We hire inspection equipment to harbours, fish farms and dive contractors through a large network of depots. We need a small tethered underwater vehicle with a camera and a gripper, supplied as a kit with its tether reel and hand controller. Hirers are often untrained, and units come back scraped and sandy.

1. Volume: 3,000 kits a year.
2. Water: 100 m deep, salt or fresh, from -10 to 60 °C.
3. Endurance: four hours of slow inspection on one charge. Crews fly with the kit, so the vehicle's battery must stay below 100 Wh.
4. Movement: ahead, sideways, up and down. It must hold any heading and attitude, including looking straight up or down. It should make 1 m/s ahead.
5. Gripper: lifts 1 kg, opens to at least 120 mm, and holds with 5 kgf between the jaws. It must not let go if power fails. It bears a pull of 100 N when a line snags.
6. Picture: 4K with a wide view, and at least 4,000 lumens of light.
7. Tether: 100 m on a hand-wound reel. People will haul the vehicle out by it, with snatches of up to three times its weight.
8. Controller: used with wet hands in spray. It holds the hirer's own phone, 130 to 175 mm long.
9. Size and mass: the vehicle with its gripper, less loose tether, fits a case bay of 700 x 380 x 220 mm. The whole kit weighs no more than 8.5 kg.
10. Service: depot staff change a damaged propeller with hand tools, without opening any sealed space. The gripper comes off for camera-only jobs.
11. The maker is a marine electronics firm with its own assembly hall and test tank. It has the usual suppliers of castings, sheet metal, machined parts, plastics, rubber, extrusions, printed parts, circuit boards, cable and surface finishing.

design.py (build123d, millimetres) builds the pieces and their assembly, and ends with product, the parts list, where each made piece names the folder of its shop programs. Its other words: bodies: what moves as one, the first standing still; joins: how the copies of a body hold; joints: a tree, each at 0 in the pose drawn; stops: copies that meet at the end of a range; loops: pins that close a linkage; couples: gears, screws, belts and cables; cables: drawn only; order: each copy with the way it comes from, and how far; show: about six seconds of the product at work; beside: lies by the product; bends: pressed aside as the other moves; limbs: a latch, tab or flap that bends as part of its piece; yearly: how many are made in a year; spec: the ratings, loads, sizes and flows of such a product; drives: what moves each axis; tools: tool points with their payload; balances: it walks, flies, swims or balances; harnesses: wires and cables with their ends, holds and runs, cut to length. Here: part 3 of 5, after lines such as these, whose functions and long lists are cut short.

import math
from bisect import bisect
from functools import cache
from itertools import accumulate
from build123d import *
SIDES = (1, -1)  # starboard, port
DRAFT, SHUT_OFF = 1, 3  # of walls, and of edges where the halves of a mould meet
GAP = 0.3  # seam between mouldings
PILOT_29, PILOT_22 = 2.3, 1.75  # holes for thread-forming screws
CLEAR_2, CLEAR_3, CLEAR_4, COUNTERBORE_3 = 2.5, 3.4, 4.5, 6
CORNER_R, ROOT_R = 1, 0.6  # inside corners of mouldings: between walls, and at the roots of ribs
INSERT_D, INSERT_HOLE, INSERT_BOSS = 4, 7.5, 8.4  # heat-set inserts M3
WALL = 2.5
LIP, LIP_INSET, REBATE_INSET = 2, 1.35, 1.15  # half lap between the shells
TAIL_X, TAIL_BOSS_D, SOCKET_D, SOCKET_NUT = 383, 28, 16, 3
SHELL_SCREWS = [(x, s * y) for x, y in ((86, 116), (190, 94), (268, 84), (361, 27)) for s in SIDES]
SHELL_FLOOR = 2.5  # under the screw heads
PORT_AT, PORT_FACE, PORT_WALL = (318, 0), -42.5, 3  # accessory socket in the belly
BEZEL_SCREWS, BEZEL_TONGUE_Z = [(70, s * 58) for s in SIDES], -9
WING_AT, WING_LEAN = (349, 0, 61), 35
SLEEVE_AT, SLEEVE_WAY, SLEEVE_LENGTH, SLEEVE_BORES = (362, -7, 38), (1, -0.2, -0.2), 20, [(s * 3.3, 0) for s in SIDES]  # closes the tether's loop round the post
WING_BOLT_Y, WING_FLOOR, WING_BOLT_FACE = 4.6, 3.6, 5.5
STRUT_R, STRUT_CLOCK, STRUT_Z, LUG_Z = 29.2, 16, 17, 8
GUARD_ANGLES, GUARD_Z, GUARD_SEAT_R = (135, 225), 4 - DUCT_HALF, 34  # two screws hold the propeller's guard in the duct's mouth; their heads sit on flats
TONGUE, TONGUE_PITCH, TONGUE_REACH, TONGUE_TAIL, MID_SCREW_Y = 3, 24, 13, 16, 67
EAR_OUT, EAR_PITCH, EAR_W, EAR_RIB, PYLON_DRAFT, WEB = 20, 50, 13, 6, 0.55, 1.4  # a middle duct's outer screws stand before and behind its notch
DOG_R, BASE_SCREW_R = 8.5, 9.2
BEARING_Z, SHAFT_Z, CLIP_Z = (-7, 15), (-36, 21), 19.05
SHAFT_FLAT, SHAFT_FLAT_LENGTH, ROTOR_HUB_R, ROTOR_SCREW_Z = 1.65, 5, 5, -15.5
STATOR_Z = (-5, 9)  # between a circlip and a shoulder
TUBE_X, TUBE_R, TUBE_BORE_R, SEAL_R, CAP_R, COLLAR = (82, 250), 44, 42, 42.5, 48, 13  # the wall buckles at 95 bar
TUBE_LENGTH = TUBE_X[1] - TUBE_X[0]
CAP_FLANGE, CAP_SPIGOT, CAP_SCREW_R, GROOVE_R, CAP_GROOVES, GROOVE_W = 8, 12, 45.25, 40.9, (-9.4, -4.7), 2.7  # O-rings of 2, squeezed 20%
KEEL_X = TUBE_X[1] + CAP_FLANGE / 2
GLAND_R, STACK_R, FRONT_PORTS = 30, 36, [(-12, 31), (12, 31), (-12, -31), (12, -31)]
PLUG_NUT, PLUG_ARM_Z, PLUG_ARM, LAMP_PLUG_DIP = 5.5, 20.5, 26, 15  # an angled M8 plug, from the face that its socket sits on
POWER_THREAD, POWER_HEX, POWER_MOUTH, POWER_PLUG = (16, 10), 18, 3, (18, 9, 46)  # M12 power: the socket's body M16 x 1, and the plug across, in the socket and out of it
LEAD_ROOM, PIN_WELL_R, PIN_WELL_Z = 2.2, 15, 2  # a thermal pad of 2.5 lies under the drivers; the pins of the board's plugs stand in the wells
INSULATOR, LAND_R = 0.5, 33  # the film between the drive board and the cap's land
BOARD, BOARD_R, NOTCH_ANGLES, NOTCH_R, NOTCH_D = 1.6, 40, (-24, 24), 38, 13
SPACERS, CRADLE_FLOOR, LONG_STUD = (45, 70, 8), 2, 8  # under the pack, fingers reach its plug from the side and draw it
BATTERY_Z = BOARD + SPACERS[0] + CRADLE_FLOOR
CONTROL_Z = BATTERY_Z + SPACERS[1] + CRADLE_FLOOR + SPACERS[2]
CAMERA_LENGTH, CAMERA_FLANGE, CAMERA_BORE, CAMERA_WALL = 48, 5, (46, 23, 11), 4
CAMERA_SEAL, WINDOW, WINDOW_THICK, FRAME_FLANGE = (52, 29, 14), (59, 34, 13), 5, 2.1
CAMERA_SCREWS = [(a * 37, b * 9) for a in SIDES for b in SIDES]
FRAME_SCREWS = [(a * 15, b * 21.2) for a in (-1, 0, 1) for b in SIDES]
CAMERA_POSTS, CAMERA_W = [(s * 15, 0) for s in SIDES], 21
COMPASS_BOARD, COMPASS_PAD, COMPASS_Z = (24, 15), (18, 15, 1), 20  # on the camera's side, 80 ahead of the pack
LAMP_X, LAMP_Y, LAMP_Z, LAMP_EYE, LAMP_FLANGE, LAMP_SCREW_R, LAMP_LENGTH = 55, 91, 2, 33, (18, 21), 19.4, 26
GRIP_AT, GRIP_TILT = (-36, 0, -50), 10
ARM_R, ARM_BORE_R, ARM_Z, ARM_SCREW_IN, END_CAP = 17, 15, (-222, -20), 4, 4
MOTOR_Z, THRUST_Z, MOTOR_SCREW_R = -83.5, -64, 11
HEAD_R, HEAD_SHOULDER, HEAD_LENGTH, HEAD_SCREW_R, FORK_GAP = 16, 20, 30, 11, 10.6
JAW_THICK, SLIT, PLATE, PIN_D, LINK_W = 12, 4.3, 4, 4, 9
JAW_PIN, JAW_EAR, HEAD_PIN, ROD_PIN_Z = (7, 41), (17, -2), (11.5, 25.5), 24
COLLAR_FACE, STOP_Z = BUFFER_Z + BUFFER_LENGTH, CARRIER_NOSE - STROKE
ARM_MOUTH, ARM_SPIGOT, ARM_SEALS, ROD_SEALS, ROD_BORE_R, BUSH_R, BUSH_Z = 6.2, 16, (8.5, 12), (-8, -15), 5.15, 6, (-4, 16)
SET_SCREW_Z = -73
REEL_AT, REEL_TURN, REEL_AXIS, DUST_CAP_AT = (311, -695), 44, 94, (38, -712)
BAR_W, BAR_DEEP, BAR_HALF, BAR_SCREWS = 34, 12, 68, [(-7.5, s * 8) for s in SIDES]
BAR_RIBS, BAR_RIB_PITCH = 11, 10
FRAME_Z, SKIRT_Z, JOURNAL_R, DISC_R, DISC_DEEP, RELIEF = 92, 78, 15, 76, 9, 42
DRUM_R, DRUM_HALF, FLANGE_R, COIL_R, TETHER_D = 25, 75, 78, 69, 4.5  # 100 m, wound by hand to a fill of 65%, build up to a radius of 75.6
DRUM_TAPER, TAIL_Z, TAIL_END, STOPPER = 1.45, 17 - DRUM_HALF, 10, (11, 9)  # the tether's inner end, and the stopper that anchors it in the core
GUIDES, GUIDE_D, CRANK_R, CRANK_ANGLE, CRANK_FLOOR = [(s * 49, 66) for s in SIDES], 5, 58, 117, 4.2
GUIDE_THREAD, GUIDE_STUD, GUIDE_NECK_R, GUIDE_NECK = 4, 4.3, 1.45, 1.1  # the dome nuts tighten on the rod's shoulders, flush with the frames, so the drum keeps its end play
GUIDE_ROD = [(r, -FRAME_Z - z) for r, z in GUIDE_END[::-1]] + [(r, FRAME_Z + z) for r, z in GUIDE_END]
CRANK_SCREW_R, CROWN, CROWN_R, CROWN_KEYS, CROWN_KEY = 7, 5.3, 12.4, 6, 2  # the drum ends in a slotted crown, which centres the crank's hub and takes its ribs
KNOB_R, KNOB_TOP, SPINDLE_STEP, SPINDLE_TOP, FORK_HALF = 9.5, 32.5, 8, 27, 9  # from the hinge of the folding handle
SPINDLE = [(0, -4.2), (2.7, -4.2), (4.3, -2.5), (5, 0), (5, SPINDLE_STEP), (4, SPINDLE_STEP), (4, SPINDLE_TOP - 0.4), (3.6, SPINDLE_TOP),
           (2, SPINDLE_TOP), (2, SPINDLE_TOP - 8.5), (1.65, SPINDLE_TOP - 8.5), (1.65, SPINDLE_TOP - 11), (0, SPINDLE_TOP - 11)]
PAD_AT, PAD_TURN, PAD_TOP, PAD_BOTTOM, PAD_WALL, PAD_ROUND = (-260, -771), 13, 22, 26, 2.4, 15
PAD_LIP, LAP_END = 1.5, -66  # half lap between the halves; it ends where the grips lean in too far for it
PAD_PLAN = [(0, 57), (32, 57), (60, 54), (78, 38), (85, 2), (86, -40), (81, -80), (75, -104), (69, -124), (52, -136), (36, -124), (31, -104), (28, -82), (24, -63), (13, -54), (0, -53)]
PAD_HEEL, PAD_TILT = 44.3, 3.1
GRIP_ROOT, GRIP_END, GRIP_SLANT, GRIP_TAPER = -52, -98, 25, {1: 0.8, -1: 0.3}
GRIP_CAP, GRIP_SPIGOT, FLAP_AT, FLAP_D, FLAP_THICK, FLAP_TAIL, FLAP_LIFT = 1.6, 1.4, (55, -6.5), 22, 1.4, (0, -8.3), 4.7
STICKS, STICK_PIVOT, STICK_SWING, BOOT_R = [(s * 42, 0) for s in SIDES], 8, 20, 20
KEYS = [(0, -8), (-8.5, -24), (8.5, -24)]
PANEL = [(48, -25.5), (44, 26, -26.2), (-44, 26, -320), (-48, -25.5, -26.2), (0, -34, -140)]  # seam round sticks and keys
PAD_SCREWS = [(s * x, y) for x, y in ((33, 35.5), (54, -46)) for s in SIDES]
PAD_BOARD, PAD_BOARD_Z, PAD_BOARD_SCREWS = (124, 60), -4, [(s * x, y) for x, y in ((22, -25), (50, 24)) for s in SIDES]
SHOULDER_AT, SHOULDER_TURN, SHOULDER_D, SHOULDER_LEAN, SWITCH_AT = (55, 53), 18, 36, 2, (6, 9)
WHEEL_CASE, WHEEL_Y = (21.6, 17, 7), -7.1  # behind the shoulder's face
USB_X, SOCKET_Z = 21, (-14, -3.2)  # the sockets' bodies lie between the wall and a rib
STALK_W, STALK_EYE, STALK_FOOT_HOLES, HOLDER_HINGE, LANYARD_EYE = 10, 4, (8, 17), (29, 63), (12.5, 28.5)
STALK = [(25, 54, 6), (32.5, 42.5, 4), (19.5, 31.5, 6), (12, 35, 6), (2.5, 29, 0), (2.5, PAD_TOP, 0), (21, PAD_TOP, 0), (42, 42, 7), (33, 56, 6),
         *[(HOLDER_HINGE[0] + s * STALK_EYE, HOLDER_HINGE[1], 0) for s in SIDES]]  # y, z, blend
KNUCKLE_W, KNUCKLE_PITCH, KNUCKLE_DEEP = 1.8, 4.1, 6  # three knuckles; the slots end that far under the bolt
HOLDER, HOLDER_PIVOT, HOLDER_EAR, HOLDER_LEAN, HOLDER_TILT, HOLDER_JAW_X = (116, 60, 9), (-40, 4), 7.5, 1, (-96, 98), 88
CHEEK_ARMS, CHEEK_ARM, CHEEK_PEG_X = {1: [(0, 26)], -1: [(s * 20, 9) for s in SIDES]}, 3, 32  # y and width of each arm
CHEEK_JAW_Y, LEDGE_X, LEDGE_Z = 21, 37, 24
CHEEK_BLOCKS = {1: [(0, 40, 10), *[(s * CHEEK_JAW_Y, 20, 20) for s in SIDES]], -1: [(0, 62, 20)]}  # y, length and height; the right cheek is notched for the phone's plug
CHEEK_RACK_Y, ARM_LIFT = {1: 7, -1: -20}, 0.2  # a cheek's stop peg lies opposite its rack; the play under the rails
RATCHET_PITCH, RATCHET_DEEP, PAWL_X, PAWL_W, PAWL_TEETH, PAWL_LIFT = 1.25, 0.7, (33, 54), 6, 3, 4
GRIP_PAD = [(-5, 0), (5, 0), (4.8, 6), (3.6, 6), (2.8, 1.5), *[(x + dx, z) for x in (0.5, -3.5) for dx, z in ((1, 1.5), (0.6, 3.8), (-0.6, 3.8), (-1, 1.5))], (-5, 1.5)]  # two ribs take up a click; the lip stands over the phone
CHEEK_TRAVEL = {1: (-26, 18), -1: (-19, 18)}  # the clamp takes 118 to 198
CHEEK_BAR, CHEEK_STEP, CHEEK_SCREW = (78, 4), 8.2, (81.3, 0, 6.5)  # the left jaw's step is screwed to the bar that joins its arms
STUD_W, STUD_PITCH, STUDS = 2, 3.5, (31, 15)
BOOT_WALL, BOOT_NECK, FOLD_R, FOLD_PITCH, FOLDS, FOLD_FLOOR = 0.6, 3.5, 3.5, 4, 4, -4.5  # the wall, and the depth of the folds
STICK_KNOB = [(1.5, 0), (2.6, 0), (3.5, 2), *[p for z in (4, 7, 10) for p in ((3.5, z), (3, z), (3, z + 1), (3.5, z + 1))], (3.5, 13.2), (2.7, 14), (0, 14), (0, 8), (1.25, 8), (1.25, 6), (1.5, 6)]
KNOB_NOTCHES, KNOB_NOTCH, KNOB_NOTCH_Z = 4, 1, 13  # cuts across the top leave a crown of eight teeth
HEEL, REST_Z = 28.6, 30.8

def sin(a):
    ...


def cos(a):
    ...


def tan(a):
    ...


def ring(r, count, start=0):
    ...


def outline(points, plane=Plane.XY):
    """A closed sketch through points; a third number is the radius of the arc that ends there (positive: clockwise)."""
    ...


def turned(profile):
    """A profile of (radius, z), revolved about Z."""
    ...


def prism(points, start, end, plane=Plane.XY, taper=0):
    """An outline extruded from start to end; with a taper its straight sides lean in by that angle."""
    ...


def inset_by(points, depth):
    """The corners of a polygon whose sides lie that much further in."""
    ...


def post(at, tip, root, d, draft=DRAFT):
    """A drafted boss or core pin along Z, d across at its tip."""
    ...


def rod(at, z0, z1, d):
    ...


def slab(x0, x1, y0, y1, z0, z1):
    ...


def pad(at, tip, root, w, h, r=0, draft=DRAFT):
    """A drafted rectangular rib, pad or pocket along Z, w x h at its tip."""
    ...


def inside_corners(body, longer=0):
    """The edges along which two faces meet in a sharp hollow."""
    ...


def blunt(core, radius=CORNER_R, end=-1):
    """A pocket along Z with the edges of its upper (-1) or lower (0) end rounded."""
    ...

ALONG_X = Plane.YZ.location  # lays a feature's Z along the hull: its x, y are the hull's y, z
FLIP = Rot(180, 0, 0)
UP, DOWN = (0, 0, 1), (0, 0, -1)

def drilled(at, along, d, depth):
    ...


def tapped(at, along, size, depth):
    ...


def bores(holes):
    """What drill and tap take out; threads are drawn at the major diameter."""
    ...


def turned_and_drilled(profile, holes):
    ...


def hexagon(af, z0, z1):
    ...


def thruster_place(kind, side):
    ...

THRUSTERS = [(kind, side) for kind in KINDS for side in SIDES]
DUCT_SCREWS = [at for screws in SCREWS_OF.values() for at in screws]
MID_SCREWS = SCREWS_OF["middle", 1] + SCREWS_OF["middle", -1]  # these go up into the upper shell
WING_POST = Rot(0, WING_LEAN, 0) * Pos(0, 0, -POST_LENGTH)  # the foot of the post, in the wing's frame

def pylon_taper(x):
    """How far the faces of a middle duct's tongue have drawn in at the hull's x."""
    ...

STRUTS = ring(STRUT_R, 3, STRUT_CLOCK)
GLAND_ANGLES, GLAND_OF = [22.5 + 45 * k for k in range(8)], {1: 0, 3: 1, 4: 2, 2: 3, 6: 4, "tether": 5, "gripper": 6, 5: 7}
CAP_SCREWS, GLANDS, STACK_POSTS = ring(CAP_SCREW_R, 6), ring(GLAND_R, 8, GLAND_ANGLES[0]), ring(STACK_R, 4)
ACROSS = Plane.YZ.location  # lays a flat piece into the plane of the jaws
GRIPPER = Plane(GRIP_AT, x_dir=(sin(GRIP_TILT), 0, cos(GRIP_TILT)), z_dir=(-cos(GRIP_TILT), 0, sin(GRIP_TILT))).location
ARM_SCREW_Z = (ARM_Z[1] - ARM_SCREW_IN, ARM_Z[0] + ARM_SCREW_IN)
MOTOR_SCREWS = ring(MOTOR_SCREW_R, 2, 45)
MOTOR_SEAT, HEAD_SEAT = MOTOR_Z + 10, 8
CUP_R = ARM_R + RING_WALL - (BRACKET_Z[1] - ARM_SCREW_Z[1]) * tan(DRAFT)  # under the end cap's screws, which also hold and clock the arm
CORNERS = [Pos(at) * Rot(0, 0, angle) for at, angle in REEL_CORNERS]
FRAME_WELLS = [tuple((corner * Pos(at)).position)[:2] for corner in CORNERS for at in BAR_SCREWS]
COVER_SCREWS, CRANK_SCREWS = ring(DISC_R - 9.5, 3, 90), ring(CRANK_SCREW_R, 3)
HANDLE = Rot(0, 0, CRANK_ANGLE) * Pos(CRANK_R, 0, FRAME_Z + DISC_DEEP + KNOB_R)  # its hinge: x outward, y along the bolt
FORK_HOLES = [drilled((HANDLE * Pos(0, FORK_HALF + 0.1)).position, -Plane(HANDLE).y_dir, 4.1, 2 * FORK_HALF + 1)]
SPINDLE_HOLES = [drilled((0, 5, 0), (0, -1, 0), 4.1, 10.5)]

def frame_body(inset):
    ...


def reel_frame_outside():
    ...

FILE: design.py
def reel_frame_inside():
    with BuildPart(mode=Mode.PRIVATE) as arch:
        add(slab(-130, 130, -130, 130, BAR_HALF - 1, SKIRT_Z))
        for corner in CORNERS:
            split(bisect_by=Plane(corner * Pos(-BAR_DEEP - 2, 0, BAR_HALF) * Rot(0, 30, 0)), keep=Keep.BOTTOM)
    with BuildPart(mode=Mode.PRIVATE) as ribbing:
        add([slab(-130, 130, -130, 130, FRAME_Z - WALL, FRAME_Z), post((0, 0), FRAME_Z - 10, FRAME_Z, 2 * JOURNAL_R + 6),
             *[post(at, FRAME_Z - 9, FRAME_Z, 6) for at in COVER_SCREWS], *[Rot(0, 0, a) * pad((50, 0), FRAME_Z - 8, FRAME_Z, 66, 1.5) for a in range(0, 360, 60)]])
        fillet(inside_corners(ribbing.part).group_by(Axis.Z)[-1], ROOT_R)
    with BuildPart(mode=Mode.PRIVATE) as room:
        add(frame_body(WALL))
        add([ribbing.part, *[post(at, BAR_HALF, FRAME_Z, 10.4) for at in FRAME_WELLS]], mode=Mode.SUBTRACT)
        add(arch.part)
    return room.part


def make_reel_frame():
    with BuildPart() as frame:
        add(reel_frame_outside())
        add(reel_frame_inside(), mode=Mode.SUBTRACT)
    return frame.part


def bar_pilots(end, reach=1):
    return [ALONG_X * post((y, x), end * (BAR_HALF - 9), end * (BAR_HALF + reach), PILOT_29 - 0.1, 0.55) for x, y in BAR_SCREWS]


def make_reel_bar():
    with BuildPart() as bar:
        add(pad((0, 0), 0, -BAR_DEEP, 2 * BAR_HALF - 0.24, BAR_W - 0.24, draft=0.55))
        add(pad((0, 0), -WALL, -BAR_DEEP, 2 * (BAR_HALF - WALL), BAR_W - 2 * WALL)
            - [pad((x, 0), 1 - BAR_DEEP, 0, 1.4, BAR_W) for k in range(BAR_RIBS) for x in [BAR_RIB_PITCH * (k - BAR_RIBS // 2)]]
            - [pad((s * (BAR_HALF - 5), y), 1 - BAR_DEEP, 0, 11, 5.4) for s in SIDES for _, y in BAR_SCREWS], mode=Mode.SUBTRACT)
        fillet(inside_corners(bar.part), CORNER_R)
        add(bar_pilots(1) + bar_pilots(-1), mode=Mode.SUBTRACT)
    return bar.part


def make_drum():
    flange, shoulder, end = DRUM_HALF + WALL, FRAME_Z - 10.4, FRAME_Z + 0.8
    with BuildPart() as drum:
        add(turned([(DRUM_R - DRUM_TAPER, -DRUM_HALF), (DRUM_R, DRUM_HALF), (FLANGE_R, DRUM_HALF), (FLANGE_R - 0.04, flange), (17.3, flange), (17, shoulder), (JOURNAL_R, shoulder),
                    (JOURNAL_R - 0.12, end), (0, end), (0, end - WALL), (12.4, end - WALL), (12.6, shoulder - 2), (14.2, shoulder - 4), (14.6, DRUM_HALF),
                    (DRUM_R - 4.4, DRUM_HALF), (DRUM_R - 3.05, 0.5 - DRUM_HALF), (DRUM_R - 2.55, -DRUM_HALF)]))
        fillet(inside_corners(drum.part, math.pi * 2 * (JOURNAL_R + 1)), CORNER_R)
        fillet(inside_corners(drum.part), ROOT_R)
        add([*[post(at, end - 9, end - 1, 5.8) for at in CRANK_SCREWS], post((0, 0), end + CROWN, end - 1, 3.4)])  # screw bosses, and the stub of the sprue
        add(turned([(CROWN_R, end), (JOURNAL_R - 0.12, end), (JOURNAL_R - 0.17, end + CROWN - 0.5), (JOURNAL_R - 0.6, end + CROWN), (CROWN_R + 0.1, end + CROWN)]))
        with PolarLocations(0, CROWN_KEYS):
            add(pad((JOURNAL_R - 1, 0), end, end + CROWN + 1, 5, CROWN_KEY + 0.15, draft=0.55), mode=Mode.SUBTRACT)
        add([*[post(at, end - 10, end, PILOT_29 - 0.1, 0.55) for at in CRANK_SCREWS], pad((DRUM_R - 2, 0), TAIL_Z + 3, -DRUM_HALF, 10, TETHER_D + 0.5)], mode=Mode.SUBTRACT)  # the tether's inner end passes here
    return drum.part


def make_drum_flange():
    flange, shoulder = DRUM_HALF + WALL, FRAME_Z - 10.4
    with BuildPart() as disc:
        add(turned([(6, DRUM_HALF), (DRUM_R - 5, DRUM_HALF), (DRUM_R - 4.9, DRUM_HALF - 6), (DRUM_R - 3.17, DRUM_HALF - 6), (DRUM_R - 3.1, DRUM_HALF), (FLANGE_R, DRUM_HALF),
                    (FLANGE_R - 0.04, flange), (17.2, flange), (17, shoulder), (JOURNAL_R, shoulder), (JOURNAL_R - 0.12, FRAME_Z), (13.1, FRAME_Z), (12.8, flange), (6, flange)]))
        fillet(inside_corners(disc.part), ROOT_R)
    return disc.part


def reel_disc(rim):
    top = FRAME_Z + DISC_DEEP
    return turned([(DISC_R - WALL, rim), (DISC_R, rim), (DISC_R - 0.1, top - 3), (DISC_R - 3.1, top, -3.1), (0, top), (0, top - WALL), (DISC_R - 3.5, top - WALL), (DISC_R - 2.7, top - 3.5)])


def with_wells(disc, spots, foot, floor=WALL):
    top = FRAME_Z + DISC_DEEP
    return disc + [post(at, foot, top - 1, 9.6) for at in spots] - [post(at, foot + floor, top + 1, 6) + rod(at, foot - 1, top, CLEAR_3) for at in spots]


def make_reel_cover():
    with BuildPart() as cover:
        add(with_wells(reel_disc(FRAME_Z), COVER_SCREWS, FRAME_Z))
        add(rod((0, 0), FRAME_Z, FRAME_Z + DISC_DEEP, 9.1), mode=Mode.SUBTRACT)
    return cover.part


def crank_moulding():
    rim, face = FRAME_Z + 0.8, -KNOB_R - 1
    foot, under = 1.2 - DISC_DEEP - KNOB_R, FRAME_Z + DISC_DEEP - 1
    with BuildPart(mode=Mode.PRIVATE) as crank:
        add(with_wells(reel_disc(rim), CRANK_SCREWS, rim, CRANK_FLOOR))
        add(turned([(JOURNAL_R + 0.4, rim), (JOURNAL_R + 1.8, rim), (JOURNAL_R + 1.9, under), (JOURNAL_R - 0.06, under), (JOURNAL_R, rim + 0.4)]))
        for k in range(CROWN_KEYS):  # every other rib runs on to a screw's well
            inner = CRANK_SCREW_R + (2 if k % 2 else 4)
            add(Rot(0, 0, 360 * k / CROWN_KEYS) * pad(((inner + JOURNAL_R + 1) / 2, 0), rim + 0.5, under, JOURNAL_R + 1 - inner, CROWN_KEY, draft=0.55))
        add(HANDLE * (pad((1.2, 0), 5, face, 13.4, 2 * FORK_HALF - 0.16, 2, 0.55) - pad((-5, 0), face - 1, 6, 19.9, 9.86, draft=0.55)))  # fork; its back wall stops the handle upright
        add([HANDLE * pad((x, 0), foot, face, 1.6, 2 * math.sqrt((DISC_R - 2.2) ** 2 - (CRANK_R + x) ** 2)) for x in (-5, 6)])
        add([HANDLE * pad((-13.7, s * 7), foot, face, 59.4, 1.6) for s in SIDES])
    return crank.part


def make_crank_disc():
    with BuildPart() as crank:
        add(crank_moulding())
        add(bores(FORK_HOLES), mode=Mode.SUBTRACT)
    return crank.part


def make_crank_spindle():
    return turned_and_drilled(SPINDLE, SPINDLE_HOLES)


def make_crank_knob():
    foot, floor = SPINDLE_STEP + 0.2, SPINDLE_TOP - 0.4
    return turned([(4.4, foot), (8.7, foot), (KNOB_R, KNOB_TOP - 2), (8.8, KNOB_TOP), (7.2, KNOB_TOP), (7, floor), (4.2, floor)])


def make_drive_grommet():
    """It turns the slip ring's rotor, and keeps the drum's play and load off it."""
    flange = DRUM_HALF + WALL
    return turned([(3.85, DRUM_HALF - 1.5), (6, DRUM_HALF - 1.5), (6.7, DRUM_HALF), (6, DRUM_HALF), (6, flange), (7.5, flange), (7.5, flange + 1.5), (3.85, flange + 1.5)])


def make_guide_rod():
    return turned(GUIDE_ROD)


def make_tether_coil():
    turns = int(2 * DRUM_HALF / TETHER_D) - 1
    half, r = turns * TETHER_D / 2, COIL_R - TETHER_D / 2
    with BuildPart() as coil:
        add(turned([(DRUM_R - DRUM_TAPER + 0.03, -half), (r, -half), *[(r, (k + 1) * TETHER_D - half, -TETHER_D / 2 - 0.1) for k in range(turns)], (DRUM_R, half)]))
        add(ALONG_X * rod((0, TAIL_Z), TAIL_END, DRUM_R + 1, TETHER_D))
    return coil.part


def make_dust_cap():
    with BuildPart() as cap:
        add(turned([(0, 0), (8, 0), (10.5, 2.5, -2.6), (10.5, 24), (8.8, 24), (8.8, 3), (0, 3)]))
        add(prism([(9.5, 1), (26, -3), (40, -8.5), (40, -10.5), (25.5, -5), (9.5, -1)], 17, 22))  # strap
    return cap.part

def make_slip_ring_stator():
    face = FRAME_Z + DISC_DEEP - WALL
    return turned([(4.1, DRUM_HALF + 6), (11, DRUM_HALF + 6), (11, face), (4.5, face), (4.5, face + RELIEF / 2), (3.2, face + RELIEF), (0, face + RELIEF), (0, 90), (4.1, 90)])


def make_slip_ring_rotor():
    return turned([(0, DRUM_HALF - 2), (4, DRUM_HALF - 2), (4, 89.5), (0, 89.5)])


# ================================================================ hand controller
GRIP_FACE = Plane((0, GRIP_END, 0), x_dir=(1, 0, 0), z_dir=(0, -cos(GRIP_SLANT), sin(GRIP_SLANT)))
JACK = Pos(0, PAD_PLAN[0][1], 0) * Rot(-90, 0, 0)
USB = Pos(USB_X, 0, 0) * JACK
SHOULDERS = [Pos(s * SHOULDER_AT[0], SHOULDER_AT[1]) * Rot(0, 0, -s * SHOULDER_TURN) for s in SIDES]  # y points out of the face
BUTTONS, TOGGLES = ([shoulder * Rot(SHOULDER_LEAN, 0, 0) * Pos(out * s * SWITCH_AT[0], 0, SWITCH_AT[1]) * Rot(-90, 0, 0) for s, shoulder in zip(SIDES, SHOULDERS)] for out in SIDES)
SWITCH_HOLES = [drilled(place.position, -Plane(place).z_dir, d, PAD_WALL + 0.2) for places, d in ((BUTTONS, 7), (TOGGLES, 5.1)) for place in places]
CHARGE_SEAT = GRIP_CAP - FLAP_THICK - 2.2
STALK_HOLES = [*[drilled((*at, STALK_W), DOWN, d, STALK_W + 0.5) for at, d in ((HOLDER_HINGE, 3.1), (LANYARD_EYE, 4.2))], *[tapped((y, PAD_TOP, STALK_W / 2), (0, 1, 0), 3, 6) for y in STALK_FOOT_HOLES]]
HINGE_HOLES = [drilled((15.2, *HOLDER_PIVOT), (-1, 0, 0), 6, 3.5), drilled((HOLDER_EAR + 0.2, *HOLDER_PIVOT), (-1, 0, 0), 3.2, 23.5)]


@cache
def pillow(side, inset=0):
    """The upper or lower half of the controller's body, or the room inside it."""
    plan = PAD_PLAN + [(-x, y) for x, y in PAD_PLAN[-2:0:-1]]
    height, wires = PAD_TOP if side > 0 else PAD_BOTTOM, []
    for angle in (-6 * bool(inset), 20, 40, 58, 76):
        z = (height - inset) * sin(angle) / sin(76)
        p = [Vector(x, y + max(GRIP_ROOT - y, 0) * GRIP_TAPER[side] * (z + inset) / height, side * z)
             for x, y in inset_by(plan, inset + (PAD_ROUND - inset) * (1 - cos(angle)) + z * tan(3))]
        halves = p[:len(PAD_PLAN)], p[len(PAD_PLAN) - 1:] + p[:1]
        wires.append(Wire([Edge.make_spline(half, [Vector(28, 0, 0), Vector(-14, 0, 0)][::s], parameters=list(range(len(half))), scale=False) for s, half in zip(SIDES, halves)]))
    return Solid.make_loft(wires)


def case_plan(inset, z0, z1):
    floor = Face(pillow(1, inset).faces().sort_by(Axis.Z)[0].outer_wire())
    return Solid.extrude(Pos(0, 0, z0 - floor.center().Z) * floor, (0, 0, z1 - z0))


def with_shoulders(side, inset):
    """The body with the two flat, round faces that carry wheels and switches."""
    with BuildPart(mode=Mode.PRIVATE) as body:
        add(pillow(side, inset))
        boss = (Rot(-90, 0, 0) * rod((0, side * 0.5), -14, 2, SHOULDER_D + 1 - 2 * inset)) & slab(-20, 20, -20, 5, -side * bool(inset) * 1.8, side * 20)
        add([shoulder * boss for shoulder in SHOULDERS])
        add([shoulder * Rot(side * SHOULDER_LEAN, 0, 0) * slab(-25, 25, -inset, 10, -25, 25) for shoulder in SHOULDERS], mode=Mode.SUBTRACT)
    return body.part


def case_lap(inset, z0, z1):
    grips = slab(-95, 95, LAP_END + 2 * inset, -150, -3, 3)
    return case_plan(inset, z0, z1) - [grips, *[shoulder * slab(-SHOULDER_D / 2 - 2 * inset, SHOULDER_D / 2 + 2 * inset, -14, 10, -3, 3) for shoulder in SHOULDERS]]


def case_outside(side):
    with BuildPart(mode=Mode.PRIVATE) as case:
        add(with_shoulders(side, 0))
        if side > 0:
            add(GRIP_FACE.location * slab(-95, 95, -20, 40, 0, 50), mode=Mode.SUBTRACT)
            add([Pos(*at, PAD_TOP) * turned([(BOOT_R + 1.6, 0), (BOOT_R + 3.8, 0), (BOOT_R + 3, 1), (BOOT_R + 1.8, 1)]) for at in STICKS])  # rims that centre the boots
            with BuildSketch(Plane.XY.offset(PAD_TOP)):
                panel = outline([(*PANEL[0], PANEL[-1][2]), *PANEL[1:]])
                offset(panel, 0.6)
                add(panel, mode=Mode.SUBTRACT)
            extrude(amount=0.4, dir=DOWN, mode=Mode.SUBTRACT)
            add([*[post(at, 19, 24, 2 * BOOT_R) for at in STICKS], *[post(at, 19, 24, 11.4) for at in KEYS],
                 *[post((0, y), 12, 23, CLEAR_3 - 0.1, 0.55) for y in STALK_FOOT_HOLES]], mode=Mode.SUBTRACT)
        else:
            add(case_lap(LIP_INSET, -0.5, PAD_LIP))
            add([post(at, -SHELL_FLOOR, -30, 6.2) + rod(at, -4, 3, CLEAR_3) for at in PAD_SCREWS], mode=Mode.SUBTRACT)
    return case.part


def wheel_cradle(side):
    with BuildPart(mode=Mode.PRIVATE) as cradle:
        add([*[pad((0, y), 0, -30, WHEEL_CASE[0] + 5, WEB, 0.5, 0.6) for y in (-8, -16)], pad((-side * 3, -15.25), 0, -30, WEB, 15, 0.5, 0.6)])
        fillet(inside_corners(cradle.part), CORNER_R)
    return cradle.part


def case_inside(side):
    (w, deep, high), (back, front) = WHEEL_CASE, SOCKET_Z
    with BuildPart(mode=Mode.PRIVATE) as room:
        add(with_shoulders(side, PAD_WALL))
        if side > 0:
            add(case_lap(REBATE_INSET, -1, PAD_LIP + GAP))
            add([*[post(at, 0, 24, 5.8) - post(at, 17, -1, PILOT_29 - 0.2, 0.55) for at in PAD_SCREWS], pad((0, sum(STALK_FOOT_HOLES) / 2), 13, 24, 7, 16, 3),
                 *[pad((s * 2.5, 37), 13.5, 24, 1.4, 40) for s in SIDES], *[shoulder * pad((0, -16), 0, 24, 1.4, 7, draft=0.6) for shoulder in SHOULDERS]], mode=Mode.SUBTRACT)
        else:
            add([*[post(at, 0, -30, 9.6) for at in PAD_SCREWS], *[post(at, PAD_BOARD_Z, -30, 5.8) - post(at, -21, 0, PILOT_29 - 0.2, 0.55) for at in PAD_BOARD_SCREWS]], mode=Mode.SUBTRACT)
            fillet(room.edges(Select.NEW), ROOT_R)
            add([shoulder * wheel_cradle(s) for s, shoulder in zip(SIDES, SHOULDERS)], mode=Mode.SUBTRACT)
            fillet(room.edges(Select.NEW), ROOT_R)
            add(GRIP_FACE.location * slab(-95, 95, -40, 5, 0, 50))
        add([pad((USB_X / 2, PAD_PLAN[0][1] + z), 0, side * 30, USB_X + 16, 1.4, draft=0.6) for z in (back - 0.9, back + 5)], mode=Mode.SUBTRACT)  # saddles of the sockets
        if side < 0:
            fillet(room.edges(Select.NEW), ROOT_R)
        add([JACK * turned([(0, back - 4), (3.1, back - 4), (3.1, back - 0.05), (5.55, back - 0.05), (5.55, front - 1), (4.55, front - 1), (4.55, 4), (0, 4)]),
             pad((USB_X, PAD_PLAN[0][1] - 8), side * 2.1, -side * 2, 8, 22, draft=SHUT_OFF), pad((USB_X, PAD_PLAN[0][1] + back + 5), side * 3.55, -side, 12.1, 4)])
        add([shoulder * cut for shoulder in SHOULDERS for cut in (pad((0, WHEEL_Y - 4.6), side * high / 2, -side, w + 0.2, deep - 1), pad((0, 0), side * 2.9, -side * 1.7, 19.4, 8))])
    return room.part


def make_controller_top():
    with BuildPart() as case:
        add(case_outside(1))
        add(case_inside(1), mode=Mode.SUBTRACT)
        add(bores(SWITCH_HOLES), mode=Mode.SUBTRACT)
    return case.part


def make_controller_bottom():
    with BuildPart() as case:
        add(case_outside(-1))
        add(case_inside(-1), mode=Mode.SUBTRACT)
    return case.part


def grip_end(hand):
    with BuildPart(mode=Mode.PRIVATE) as cap:
        with BuildSketch() as rim:
            add([GRIP_FACE.to_local_coords(face) for side in SIDES for face in (pillow(side) & GRIP_FACE.location * Pos(hand * 55, 0) * Face.make_rect(90, 90)).faces()])
        extrude(amount=GRIP_CAP, dir=UP)
        with BuildSketch():  # spigot
            with BuildLine():
                Spline(*inset_by([tuple(rim.wire() @ (k / 20))[:2] for k in range(20)], PAD_WALL + 1.2), periodic=True)
            make_face()
        extrude(amount=GRIP_SPIGOT, dir=DOWN)
    return cap.part


def make_left_grip_end():
    with BuildPart() as cap:
        add(grip_end(-1))
        add(pad((-FLAP_AT[0], FLAP_AT[1]), GRIP_CAP - 0.5, GRIP_CAP + 1, 34, 1), mode=Mode.SUBTRACT)
    return cap.part


def make_right_grip_end():
    with BuildPart() as cap:
        add([grip_end(1), post(FLAP_AT, CHARGE_SEAT - 2, 0, 13.2)])
        with Locations(FLAP_AT):
            add([rod((0, 0), GRIP_CAP - FLAP_THICK, 3, FLAP_D), post((0, 0), CHARGE_SEAT, 3, 10.4), rod((0, 0), -6, 0, 8.2), rod(FLAP_TAIL, -3, 1, 2.2)], mode=Mode.SUBTRACT)
    return cap.part


def make_port_flap():
    """It presses into its recess, and hangs by its barbed tail when it is open."""
    with BuildPart() as flap:
        add([rod((0, 0), 0, FLAP_THICK + 0.6, FLAP_D + 0.08), Pos(FLAP_TAIL) * turned([(0, 0), (0, -8), (0.7, -8), (1.25, -6.5), (1, -6.2), (1, 0)])])
        add(rod((0, FLAP_D / 2 + 1.5), 0, 3, 6), mode=Mode.SUBTRACT)  # for a nail
    return flap.part


def make_charge_socket():
    return turned([(0, -13), (3.25, -13), (3.25, -8), (4, -8), (4, 0), (5, 0), (5, 2), (2.85, 2), (2.85, -7), (1, -7), (1, 1), (0, 1)])


def make_usb_socket():
    back, front = SOCKET_Z
    with BuildPart() as port:
        add([slab(-6, 6, -3.5, 3.5, back, front), slab(-3.85, 3.85, -2, 2, back - 3, 0)])
        add(slab(-3.45, 3.45, -1.6, 1.6, -6, 0) - slab(-2.5, 2.5, -0.8, 0.2, -6, -0.5), mode=Mode.SUBTRACT)
    return port.part


def make_shoulder_button():
    return turned([(0, -11), (3.45, -11), (3.45, -PAD_WALL - 2), (3.8, -PAD_WALL - 0.1), (3.45, -PAD_WALL - 0.1), (3.45, 0), (4.5, 0), (4.5, 1.2), (0, 2.4, -9)])


def make_toggle_switch():
    with BuildPart() as switch:
        add([slab(-4, 4, -2.5, 2.5, -PAD_WALL - 8.6, -PAD_WALL), turned([(0, -PAD_WALL), (2.5, -PAD_WALL), (2.5, 3), (0.9, 3), (1.4, 11), (0, 12.4, -1.5)])])
    return switch.part


def boot_folds(lift):
    """The line of the boot's folds from the neck outward, that far above the middle of its wall."""
    bend, line = FOLD_PITCH / 4, []
    for k in range(FOLDS):
        r, crest = FOLD_R + k * FOLD_PITCH, 1.5 - 0.3 * k
        line += [(r + lift, FOLD_FLOOR), (r + 2 * bend - lift, FOLD_FLOOR, lift - bend - 0.001), (r + 2 * bend - lift, crest), (r + 4 * bend + lift, crest, bend + lift + 0.001)]
    return line


def backward(line):
    """The same lines and arcs, from the other end."""
    return [line[-1][:2], *[(*a[:2], *[-r for r in b[2:]]) for a, b in zip(line[-2::-1], line[::-1])]]


def make_stick_boot():
    """Silicone of 30 Shore A. Its grooved rim buttons into the case."""
    over, under = boot_folds(BOOT_WALL / 2), boot_folds(-BOOT_WALL / 2)
    rim = [(over[-1][0] + 1.7, over[-1][1]), (BOOT_R + 1.5, 0), (BOOT_R, 0), (BOOT_R, -PAD_WALL), (BOOT_R + 0.7, -PAD_WALL), (BOOT_R - 0.1, -PAD_WALL - 1.6), (under[-1][0], -PAD_WALL - 1.6)]
    return turned([(1.5, BOOT_NECK - 1), (1.5, BOOT_NECK), (over[0][0], BOOT_NECK), *over, *rim, *backward(under), (under[0][0], BOOT_NECK - 1)])


def make_gimbal():
    with BuildPart() as gimbal:
        add(pad((0, 0), PAD_BOARD_Z + BOARD - STICK_PIVOT, 5, 26, 26, 3, 0))
        Sphere(6.1, mode=Mode.SUBTRACT)
        add(post((0, 0), 0, 6, 4.4, STICK_SWING + 10), mode=Mode.SUBTRACT)
    return gimbal.part


def make_stick():
    with BuildPart() as stick:
        Sphere(6)
        add(rod((0, 0), 0, 24, 3))
    return stick.part


def make_stick_knob():
    with BuildPart() as knob:
        add(turned(STICK_KNOB))
        with BuildSketch(Plane.XY.offset(KNOB_NOTCH_Z)):
            for k in range(KNOB_NOTCHES):
                Rectangle(10, KNOB_NOTCH, rotation=180 * k / KNOB_NOTCHES)
        extrude(amount=2, mode=Mode.SUBTRACT)
    return knob.part


def make_keypad():
    under = PAD_TOP - PAD_WALL
    with BuildPart() as keypad:
        add(pad((0, -16.5), under, under - 1.2, 42, 39, 6))
        add(pad((0, -16.5), under - 0.5, under, 38, 35, 4), mode=Mode.SUBTRACT)  # only the rim is bonded; the web inside it gives
        add([post(at, PAD_TOP + 1, under - 1, 10.8) + post(at, PAD_BOARD_Z + BOARD + 5.5, under - 1, 4) for at in KEYS])  # plungers 0.5 over the switches
    return keypad.part


def make_controller_board():
    with BuildPart() as board:
        with BuildSketch():
            Rectangle(*PAD_BOARD)
            with Locations(PAD_BOARD_SCREWS):
                Circle(1.6, mode=Mode.SUBTRACT)
        extrude(amount=BOARD)
    return board.part


def make_controller_cell():
    return pad((0, 0), 0, 10, 80, 50, 2, 0)


def make_thumbwheel_dial():
    with BuildPart() as dial:
        add(sleeve(4.1, 20, 5))
        add([rod(at, 0, 5, 0.9) for at in ring(10.1, 40)], mode=Mode.SUBTRACT)  # knurl
    return dial.part


def make_thumbwheel():
    w, deep, high = WHEEL_CASE
    with BuildPart() as case:
        add(pad((0, -4), -high / 2, high / 2, w, deep, draft=0))
        add(sleeve(4, 20.4, 5.4).moved(Pos(0, 1, -2.7)), mode=Mode.SUBTRACT)
    return case.part


def make_jack_socket():
    back, front = SOCKET_Z
    return turned([(0, back - 3), (3, back - 3), (3, back), (5.5, back), (5.5, front), (4.5, front), (4.5, 0.5), (1.75, 0.5), (1.75, back), (0, back)])


def make_jack_plug():
    return turned([(0, -13.5), (1.75, -13.5), (1.75, 0.5), (4.5, 0.5), (4.5, 18), (3, 28), (0, 28)])


def stalk_blank():
    with BuildSketch(mode=Mode.PRIVATE) as blank:
        Polygon(*[corner[:2] for corner in STALK], align=None)
        for y, z, blend in STALK:
            if blend:
                fillet(blank.vertices().sort_by_distance((y, z, 0))[0], blend)
        with Locations(HOLDER_HINGE):
            Circle(STALK_EYE)
    return blank.face()


def make_holder_stalk():
    y, z = HOLDER_HINGE
    with BuildPart() as stalk:
        extrude(stalk_blank(), STALK_W, dir=UP)
        with BuildSketch(Plane.XZ.offset(-PAD_TOP)):  # round toe
            with Locations((STALK_FOOT_HOLES[0], STALK_W / 2)):
                Rectangle(STALK_W, 2 * STALK_W, align=(Align.MAX, Align.CENTER))
                Circle(STALK_W / 2, mode=Mode.SUBTRACT)
        extrude(amount=-15, mode=Mode.SUBTRACT)
        with Locations([(y, z, (STALK_W + s * KNUCKLE_PITCH) / 2) for s in SIDES]):
            Box(4 * STALK_EYE, 2 * KNUCKLE_DEEP, KNUCKLE_PITCH - KNUCKLE_W, mode=Mode.SUBTRACT)
        add(bores(STALK_HOLES), mode=Mode.SUBTRACT)
    return stalk.part


def holder_outside():
    (w, h, deep), y = HOLDER, HOLDER_PIVOT[0]
    with BuildPart(mode=Mode.PRIVATE) as holder:
        add([pad((0, 0), deep, 0, w, h, 3), pad((0, -36.2), deep - 1, 0, 30, 15.4, 2), *[pad((s * LEDGE_X, -h / 2 - 1), LEDGE_Z, 0, 18, 2.4, 1) for s in SIDES]])
        fillet(inside_corners(holder.part, 10).filter_by_position(Axis.Z, deep - 0.1, deep + 0.1), CORNER_R)  # roots of the ledges
        add([prism([(s * 14, -29), (s * 19, -29), (s * 14, -35)], 0, deep - 1, taper=DRAFT) for s in SIDES])  # the hinge's block flares into the plate
        add([pad((k * KNUCKLE_PITCH, y - 5.4), 0, deep, KNUCKLE_W, 20, draft=0.55) for k in (-1, 0, 1)], mode=Mode.SUBTRACT)
    return holder.part


def holder_inside():
    w, h, deep = HOLDER
    with BuildPart(mode=Mode.PRIVATE) as room:
        add(pad((0, 0), deep - 2, -1, w - 4, h - 4))
        add([pad((0, s * y), 0.3, deep, w, 1.6) for y in (14.25, 25.7) for s in SIDES], mode=Mode.SUBTRACT)  # guides of the arms
        add([pad((0, s * y), CHEEK_ARM + ARM_LIFT, deep, w, 1.4) for y in CHEEK_RACK_Y.values() for s in SIDES], mode=Mode.SUBTRACT)  # rails hold the racks down on their pawls
        fillet(room.edges().filter_by(lambda edge: edge.bounding_box().max.Z > deep - 2.1), ROOT_R)
        add([pad((side * w / 2, y), CHEEK_ARM + 0.3, -1, 6, width + 0.5) for side in SIDES for y, width in CHEEK_ARMS[side]])
        add([pad((s * (HOLDER_EAR + 2.55), HOLDER_PIVOT[0]), deep, -1, 5, 5.6, draft=0.55) for s in SIDES])  # for the bolt's head, and to keep its nut from turning
        add([blunt(pad((0, -31.7), deep - 3, -1, 14, 3), ROOT_R), *[blunt(pad((s * 9.5, -32.6), deep - 3, -1, 7, 5, 1), ROOT_R) for s in SIDES]])
    return room.part


def holder_moulding():
    return holder_outside() - holder_inside()


def make_phone_holder():
    with BuildPart() as holder:
        add(holder_moulding())
        add(bores(HINGE_HOLES), mode=Mode.SUBTRACT)
    return holder.part


def teeth(side, start, count, width):
    """Saw teeth on z = 0, in a cheek's frame; their steep flanks face inward."""
    flanks = [p for k in range(count) for x in [start + k * RATCHET_PITCH] for p in ((x, 0), (x, RATCHET_DEEP), (x + 0.2, RATCHET_DEEP), (x + RATCHET_PITCH - 0.2, 0))]
    return prism([(start, -0.5), *flanks, (flanks[-1][0], -0.5)], -CHEEK_RACK_Y[side] - width / 2, -CHEEK_RACK_Y[side] + width / 2, Plane.XZ)


def make_holder_back():
    """Two sprung pawls let the cheeks click shut on the phone; a finger lifts a pawl by its tab to free it."""
    tip, root = PAWL_X
    with BuildPart() as back:
        add(pad((0, 0), -2, 0, HOLDER[0] + 0.2, HOLDER[1] + 0.2, 3))
        for side, y in CHEEK_RACK_Y.items():
            shut, wide = CHEEK_TRAVEL[side]
            with Locations(Rot(0, 0, 90 - 90 * side)):
                add(pad((CHEEK_PEG_X + (shut + wide) / 2, -y), 0, -2, wide - shut + 5.1, 5), mode=Mode.SUBTRACT)  # the slot's ends stop the cheek
                add(slab(tip - 2.5, root, y - PAWL_W / 2 - 1.2, y + PAWL_W / 2 + 1.2, -2, 0), mode=Mode.SUBTRACT)
                add([slab(tip - 1, root, y - PAWL_W / 2, y + PAWL_W / 2, -2, 0), teeth(side, tip, PAWL_TEETH, PAWL_W - 1), pad((tip + 0.2, y), -7, -2, 1.8, PAWL_W - 0.4)])
    return back.part


def cheek_blocks(side, inset=0):
    blocks = [pad((HOLDER_JAW_X + 3, y), height - inset, -bool(inset), 12 - 2 * inset, length - 2 * inset, 4 - inset) for y, length, height in CHEEK_BLOCKS[side]]
    return [blunt(block) for block in blocks] if inset else blocks


def rack(side):
    shut, wide = (math.ceil(abs(travel) / RATCHET_PITCH) for travel in CHEEK_TRAVEL[side])
    return teeth(side, PAWL_X[0] - wide * RATCHET_PITCH, wide + shut + PAWL_TEETH, PAWL_W)


def cheek_arms(side):
    return [*[pad((48, y), CHEEK_ARM, 0, 76, width) for y, width in CHEEK_ARMS[side]], pad((CHEEK_PEG_X, -CHEEK_RACK_Y[side]), -1.8, 0, 5, 4)]


def make_right_cheek():
    with BuildPart() as jaw:
        add(cheek_blocks(1))
        add(cheek_arms(1))
        fillet(inside_corners(jaw.part, 20), CORNER_R)  # root of the arm
        add([*cheek_blocks(1, 2), rack(1)], mode=Mode.SUBTRACT)
    return jaw.part


def make_left_cheek():
    (inner, top), outer, length = CHEEK_BAR, HOLDER_JAW_X + 9.3, CHEEK_BLOCKS[-1][0][1]
    with BuildPart() as frame:
        add([pad(((inner + outer) / 2, 0), top, 0, outer - inner, length + 0.6, 4), *cheek_arms(-1)])
        add([pad((HOLDER_JAW_X + 3, s * CHEEK_JAW_Y), top + 5, top, 8.2, 2) for s in SIDES])  # they stand in the jaw's hollow, and take the phone's push
        add([rack(-1), post(CHEEK_SCREW[:2], -1, top + 1, PILOT_22 - 0.05, 0.55)], mode=Mode.SUBTRACT)
    return frame.part


def make_cheek_jaw():
    (inner, foot), (*at, seat), wall = CHEEK_BAR, CHEEK_SCREW, HOLDER_JAW_X - 2
    with BuildPart() as jaw:
        add([*cheek_blocks(-1), pad(((inner + wall) / 2 + 0.1, 0), CHEEK_STEP, foot, wall - inner, HOLDER[1] - 7, 1)])
        split(bisect_by=Plane.XY.offset(foot))
        fillet(inside_corners(jaw.part, 20), CORNER_R)  # root of the step
        add([*cheek_blocks(-1, 2), post(at, seat, CHEEK_STEP + 1, 4.4), rod(at, foot, seat, CLEAR_2)], mode=Mode.SUBTRACT)
    return jaw.part


def make_holder_pad():
    with BuildPart() as mat:
        add(pad((0, 0), 0, 1, HOLDER[0] - 5, HOLDER[1] - 4, 2, 0))
        with GridLocations(STUD_PITCH, 0, STUDS[0], 1):
            add(pad((0, 0), 1.5, 1, STUD_W, (STUDS[1] - 1) * STUD_PITCH + STUD_W, draft=20))
        with GridLocations(0, STUD_PITCH, 1, STUDS[1] - 1):  # cross grooves part the ribs into studs
            add(pad((0, 0), 1, 2, HOLDER[0], STUD_PITCH - STUD_W - tan(20), draft=20), mode=Mode.SUBTRACT)
    return mat.part


def grip_pad(length):
    with BuildPart() as rubber:
        extrude(outline(GRIP_PAD, Plane.XZ), length / 2, both=True)
    return rubber.part


def make_short_pad():
    return grip_pad(13)


def make_cheek_pad():
    return grip_pad(HOLDER[1] - 8)


# ================================================================ standard parts
def shank(d, length):
    return [(0, -length), (0.38 * d, -length), (d / 2, 0.12 * d - length), (d / 2, 0)]


def cap_screw(d, length):
    """ISO 4762"""
    r, key = {2: (1.9, 1.5), 3: (2.75, 2.5), 4: (3.5, 3)}[d]
    with BuildPart() as screw:
        add(turned([*shank(d, length), (r, 0), (r, 0.9 * d), (0.9 * r, d), (0, d)]))
        add(hexagon(key, 0.45 * d, d), mode=Mode.SUBTRACT)
    return screw.part


def button_screw(d, length):
    """ISO 7380"""
    with BuildPart() as screw:
        add(turned([*shank(d, length), (0.95 * d, 0), (0.95 * d, 0.08 * d), (0.42 * d, 0.55 * d, -d), (0, 0.55 * d)]))
        add(hexagon(d / 2 + 0.5, 0.2 * d, d), mode=Mode.SUBTRACT)
    return screw.part


def tapping_screw(d, length):
    with BuildPart() as screw:
        add(turned([(0, -length), (0.1 * d, -length), (d / 2, 0.8 * d - length), (d / 2, 0), (0.95 * d, 0), (0.95 * d, 0.48 * d), (0.62 * d, 0.83 * d), (0, 0.83 * d)]))
        with BuildSketch(Plane.XY.offset(0.38 * d)):
            Rectangle(d, d / 4)
            Rectangle(d / 4, d)
        extrude(amount=d, mode=Mode.SUBTRACT)
    return screw.part


def standoff(length, stud=6):
    with BuildPart() as spacer:
        add([hexagon(5.5, 0, length), rod((0, 0), -stud, 0, 3)])
        add(rod((0, 0), length - 6, length, 3), mode=Mode.SUBTRACT)
    return spacer.part


def sleeve(bore, outside, length):
    return turned([(bore / 2, 0), (outside / 2, 0), (outside / 2, length), (bore / 2, length)])


def make_insert():
    return turned([(1.5, -6), (INSERT_D / 2, -6), (INSERT_D / 2, 0), (1.5, 0)])


def o_ring(bore, cord):
    with BuildPart() as seal:
        Torus((bore + cord) / 2, cord / 2)
    return seal.part


def clip(groove, outside, thickness, mouth):
    with BuildPart() as ring_clip:
        add(sleeve(groove, outside, thickness))
        add(slab(0, outside, -mouth / 2, mouth / 2, 0, 1), mode=Mode.SUBTRACT)
    return ring_clip.part


def make_stator_clip():
    """DIN 471 12 x 1"""
    eyes = [(7.1, s * 2.2) for s in SIDES]
    with BuildPart() as circlip:
        add([clip(11.5, 15, 1, 2), *[rod(at, 0, 1, 3.2) for at in eyes]])
        add([rod(at, 0, 1, 1.7) for at in eyes], mode=Mode.SUBTRACT)
    return circlip.part


def lock_nut(d):
    """ISO 10511"""
    with BuildPart() as nut:
        add([hexagon(1.5 * d + 1, 0, 0.8 * d), post((0, 0), d + 1, 0.8 * d, 1.4 * d, 15)])
        add(rod((0, 0), 0, d + 1, d), mode=Mode.SUBTRACT)
    return nut.part


def make_dome_nut():
    with BuildPart() as nut:
        add([hexagon(7, 0, 3.2), turned([(0, 3.2), (3.25, 3.2), (3.25, 4.75), (0, 8, -3.25)])])
        add(rod((0, 0), 0, 4.8, GUIDE_THREAD), mode=Mode.SUBTRACT)
    return nut.part


def set_screw(length):
    """ISO 4026 M3"""
    with BuildPart() as screw:
        add(turned([*shank(3, length), (0, 0)]))
        add(hexagon(1.5, -1.2, 0), mode=Mode.SUBTRACT)
    return screw.part


def make_jaw_pin():
    knurl = PIN_D / 2 + 0.04  # its mean radius; the crests stand at 2.12
    return turned([*shank(PIN_D - 0.04, JAW_THICK)[:-1], (PIN_D / 2 - 0.02, -3.3), (knurl, -3), (knurl, 0), (3.4, 0), (0, 2, -3.9)])


def make_rod_pin():
    return turned([(0.9, 0), (1.2, 0), (1.5, 0.5), (1.5, 9.5), (1.2, 10), (0.9, 10)])


def make_gripper_gearbox():
    with BuildPart() as box:
        add([rod((0, 0), -27, 0, 28), rod((0, 0), 0, 2, 16)])
        add([rod((0, 0), -5, 2, 6.2), *[rod(at, -5, 0, 3) for at in ring(MOTOR_SCREW_R, 4, 45)]], mode=Mode.SUBTRACT)
    return box.part


def make_gripper_motor():
    with BuildPart() as motor:
        add([rod((0, 0), -65, -27, 27.7), rod((0, 0), -67, -65, 9), *[slab(s * 8.75, s * 9.25, -1.25, 1.25, -71, -65) for s in SIDES]])
    return motor.part


def make_gripper_motor_shaft():
    with BuildPart() as shaft:
        add(rod((0, 0), -5, 16, 6))
        add(slab(2.5, 4, -3, 3, 4, 16), mode=Mode.SUBTRACT)
    return shaft.part


# ================================================================ where each copy stands
ROV = Pos(0, 0, REST_Z) * Rot(HEEL, 0, 0) * Rot(0, -GRIP_TILT, 0) * Pos(GRIP_AT).inverse()
REEL = Pos(*REEL_AT, REEL_AXIS) * Rot(0, 0, REEL_TURN) * ALONG_X
PAD = Pos(PAD_AT) * Rot(0, 0, PAD_TURN) * Pos(0, PAD_HEEL, 0) * Rot(-PAD_TILT, 0, 0) * Pos(0, -PAD_HEEL, PAD_BOTTOM)
TURN, BACK = Rot(0, 0, 180), Rot(0, 180, 0)
PODS = [ROV * thruster_place(*thruster) for thruster in THRUSTERS]
RIGHT_HANDED = (0, 2, 5)
REAR, FRONT = ROV * ALONG_X * Pos(0, 0, TUBE_X[1]), ROV * ALONG_X * Pos(0, 0, TUBE_X[0]) * BACK
STACK = REAR * Pos(0, 0, -CAP_SPIGOT - INSULATOR) * BACK
PORTS = {name: REAR * Pos(*GLANDS[k], CAP_FLANGE) for name, k in GLAND_OF.items()}
THRUSTER_PORTS, BELLY = [PORTS[n] for n in range(1, 7)], ROV * Pos(*PORT_AT, PORT_FACE + PORT_WALL) * FLIP
CAMERA = FRONT * Pos(0, 0, CAP_FLANGE)
LAMP_PORTS = [CAMERA * Pos(at) * Rot(0, 0, angle) for at, angle in zip(FRONT_PORTS, (180 + LAMP_PLUG_DIP, -LAMP_PLUG_DIP))]
COMPASS = CAMERA * Plane((CAMERA_W / 2, 0, SPACERS[2] + COMPASS_Z), x_dir=UP, z_dir=(1, 0, 0)).location
LAMPS = [ROV * ALONG_X * Pos(s * LAMP_Y, LAMP_Z, LAMP_X) for s in SIDES]
TAIL = ROV * ALONG_X * Pos(0, 0, TAIL_X)
TAIL_PLUG = TAIL * Pos(0, 0, SOCKET_NUT - 2)
WING_FOOT = ROV * Pos(WING_AT) * WING_POST
SLEEVE = ROV * Plane(SLEEVE_AT, x_dir=Vector(UP).cross(Vector(SLEEVE_WAY)), z_dir=SLEEVE_WAY).location
ARM = ROV * GRIPPER
ARM_SIDES = [ARM, ARM * TURN]
GEAR_MOTOR, ARM_END = ARM * Pos(0, 0, MOTOR_Z), ARM * Pos(0, 0, ARM_Z[0])
LINK_ANGLE = math.degrees(math.atan2(JAW_PIN[1] + JAW_EAR[1] - HEAD_PIN[1], JAW_PIN[0] + JAW_EAR[0] - HEAD_PIN[0]))
REEL_ENDS = [REEL, REEL * BACK]
KNOB = REEL * HANDLE
GIMBALS = [PAD * Pos(*at, STICK_PIVOT) for at in STICKS]
TILT = PAD * Pos(0, *HOLDER_HINGE) * Rot(90 - HOLDER_LEAN, 0, 0)
PHONE = TILT * Pos(0, *HOLDER_PIVOT).inverse()
CHEEK_FACE = Pos(HOLDER_JAW_X - 3, 0, 20) * Rot(0, DRAFT - 90, 0) * Pos(-4.2, 0, 0)
LEDGE_FACE = Pos(0, 0.2 - HOLDER[1] / 2, LEDGE_Z) * Rot(DRAFT - 90, 0, 0) * Pos(0, 6.5, 0)
WHEELS = [PAD * shoulder * Pos(0, WHEEL_Y) for shoulder in SHOULDERS]
DIALS, GRIPS = [wheel * Pos(0, 1, -2.5) for wheel in WHEELS], PAD * GRIP_FACE.location


def spread(frames, spots=((0, 0),), z=0, turn=Rot()):
    return [frame * Pos(*at, z) * turn for frame in frames for at in spots]


PLACES = {
    **{name: [ROV] for name in ("Upper shell", "Lower shell", "Nose bezel", "Upper float", "Lower float", "Nose float")},
    **{name: [ROV * Pos(WING_AT)] for name in ("Wing", "Wing cap")},
    "Shell screw": spread([ROV], SHELL_SCREWS, -SHELL_FLOOR, FLIP),
    "Bezel screw": spread([ROV], BEZEL_SCREWS, BEZEL_TONGUE_Z + TONGUE),
    "Duct screw": [ROV * Pos(at) * (Pos(0, 0, pylon_taper(at[0]) - TONGUE) * FLIP if at in MID_SCREWS else Pos()) for at in DUCT_SCREWS],
    "Keel screw": [ROV * Pos(KEEL_X, 0, -CAP_R - SHELL_FLOOR) * FLIP],
    "Wing bolt": spread([WING_FOOT], ring(WING_BOLT_Y, 2, 90), -WING_BOLT_FACE, FLIP),
    "Wing lock nut": spread([WING_FOOT], ring(WING_BOLT_Y, 2, 90), WING_FLOOR),
    "Front duct": PODS[:2], "Starboard duct": [PODS[2]], "Port duct": [PODS[3]], "Rear duct": PODS[4:],
    **{name: PODS for name in ("Pod cone", "Motor base", "Stator", "Rotor", "Propeller shaft", "Spinner")},
    "Right-hand propeller": [pod for k, pod in enumerate(PODS) if k in RIGHT_HANDED],
    "Left-hand propeller": [pod for k, pod in enumerate(PODS) if k not in RIGHT_HANDED],
    **{f"Motor bearing {part} ring": [pod * Pos(0, 0, z) for pod in PODS for z in BEARING_Z] for part in ("outer", "inner")},
    "Shaft clip": spread(PODS, z=CLIP_Z), "Stator clip": spread(PODS, z=STATOR_Z[0] - 1.05),
    "Propeller guard": PODS, "Guard screw": [pod * Rot(0, 0, a) * Pos(GUARD_SEAT_R, 0, GUARD_Z) * ALONG_X for pod in PODS for a in GUARD_ANGLES],

    "Base screw": spread(PODS, ring(BASE_SCREW_R, 2, 90), 14, FLIP),
    "Strut screw": spread(PODS, STRUTS, STRUT_Z + 2.2),
    "Spinner screw": spread(PODS, z=SHAFT_Z[0] - 3.5, turn=FLIP), "Rotor screw": spread(PODS, [(SHAFT_FLAT + 3, 0)], ROTOR_SCREW_Z, ALONG_X),
    "Pressure tube": [REAR * Pos(0, 0, -TUBE_LENGTH)], "Rear cap": [REAR], "Front cap": [FRONT],
    "Cap O-ring": [cap * Pos(0, 0, z + GROOVE_W / 2) for cap in (REAR, FRONT) for z in CAP_GROOVES],
    "Cap screw": spread([REAR, FRONT], CAP_SCREWS, CAP_FLANGE),
    "Penetrator": [PORTS["tether"], PORTS["gripper"], *spread(LAMPS, z=LAMP_LENGTH), ARM_END * Pos(0, 0, -END_CAP) * FLIP],
    "Thruster socket": THRUSTER_PORTS, "Thruster plug": spread(THRUSTER_PORTS, z=POWER_MOUTH), "Lamp socket": LAMP_PORTS, "Lead plug": [*LAMP_PORTS, BELLY * TURN],
    "Accessory socket": [BELLY], "Accessory nut": spread([BELLY], z=PORT_WALL),
    "Depth sensor": spread([CAMERA], FRONT_PORTS[2:3]), "Relief valve": spread([CAMERA], FRONT_PORTS[3:]),
    "Compass pad": spread([COMPASS], [((COMPASS_PAD[0] - COMPASS_BOARD[0]) / 2, 0)]), "Compass board": spread([COMPASS], z=COMPASS_PAD[2]),
    "Board insulator": spread([STACK], z=-INSULATOR), "Thermal pad": spread([STACK], z=-LEAD_ROOM), "Drive board": [STACK], "Control board": spread([STACK], z=CONTROL_Z),
    "Drive standoff": spread([STACK], STACK_POSTS, BOARD), "Battery standoff": spread([STACK], STACK_POSTS, BATTERY_Z),
    "Short standoff": [*spread([STACK], STACK_POSTS, CONTROL_Z - SPACERS[2]), *spread([CAMERA], CAMERA_POSTS)],
    "Board screw": [*spread([STACK], STACK_POSTS, CONTROL_Z + BOARD), *spread([CAMERA], CAMERA_POSTS, SPACERS[2] + BOARD)],
    "Battery cradle": [STACK * Pos(0, 0, BATTERY_Z), STACK * Pos(0, 0, BATTERY_Z + SPACERS[1]) * FLIP],
    "Battery": spread([STACK], z=BATTERY_Z), "Battery pad": spread([STACK], z=BATTERY_Z + SPACERS[1], turn=FLIP),
    "Camera": spread([CAMERA], z=SPACERS[2]), "Camera housing": [CAMERA],
    "Camera O-ring": [CAMERA * Pos(0, 0, z) for z in (0.6, CAMERA_LENGTH - 0.6)],
    **{name: spread([CAMERA], z=CAMERA_LENGTH) for name in ("Camera window", "Window frame")},
    "Housing screw": spread([CAMERA], CAMERA_SCREWS, CAMERA_FLANGE - 0.06),
    "Frame screw": spread([CAMERA], FRAME_SCREWS, CAMERA_LENGTH + FRAME_FLANGE),
    **{name: LAMPS for name in ("Lamp body", "Lens ring", "Lamp LED")},
    "Lamp glass": spread(LAMPS, z=4), "Lamp O-ring": spread(LAMPS, z=6.3), "Lamp screw": spread(LAMPS, ring(LAMP_SCREW_R, 2), LAMP_FLANGE[1]),
    "Tether socket": [TAIL], "Socket nut": [TAIL], "Tether plug": [TAIL_PLUG], "Plug boot": [TAIL_PLUG], "Loop sleeve": [SLEEVE],
    **{name: [ARM] for name in ("Gripper tube", "Gripper collar", "Gripper head", "Motor carrier", "Lead screw", "Push rod", "Gripper yoke", "Gripper bracket")},
    **{name: [GEAR_MOTOR] for name in ("Gripper gearbox", "Gripper motor", "Gripper motor shaft")},
    "Thrust bearing shaft washer": spread([ARM], z=THRUST_Z), "Thrust bearing housing washer": spread([ARM], z=THRUST_Z + 3.6), "Rod bush": spread([ARM], z=BUSH_Z[0]),
    "Gripper end cap": [ARM_END],
    "Tube O-ring": [ARM * Pos(0, 0, end - s * (z + 1)) for s, end in zip(SIDES, ARM_Z[::-1]) for z in ARM_SEALS], "Rod O-ring": [ARM * Pos(0, 0, z + 1) for z in ROD_SEALS],
    "Tube screw": spread(ARM_SIDES, [(ARM_R, 0)], ARM_SCREW_Z[0], ACROSS), "Arm screw": spread(ARM_SIDES, [(CUP_R, 0)], ARM_SCREW_Z[1], ACROSS),
    "Motor screw": spread([ARM], MOTOR_SCREWS, MOTOR_SEAT), "Head screw": spread([ARM], ring(HEAD_SCREW_R, 2), HEAD_SEAT),
    "Set screw": [ARM * Pos(6.5, 0, SET_SCREW_Z) * ACROSS],
    "Crosshead": [ARM], "Rod pin": spread([ARM * ACROSS], [(0, ROD_PIN_Z)], -5), "Stop ring": spread([ARM], z=STOP_Z - 0.72), "Thrust washer": spread([GEAR_MOTOR], z=2),
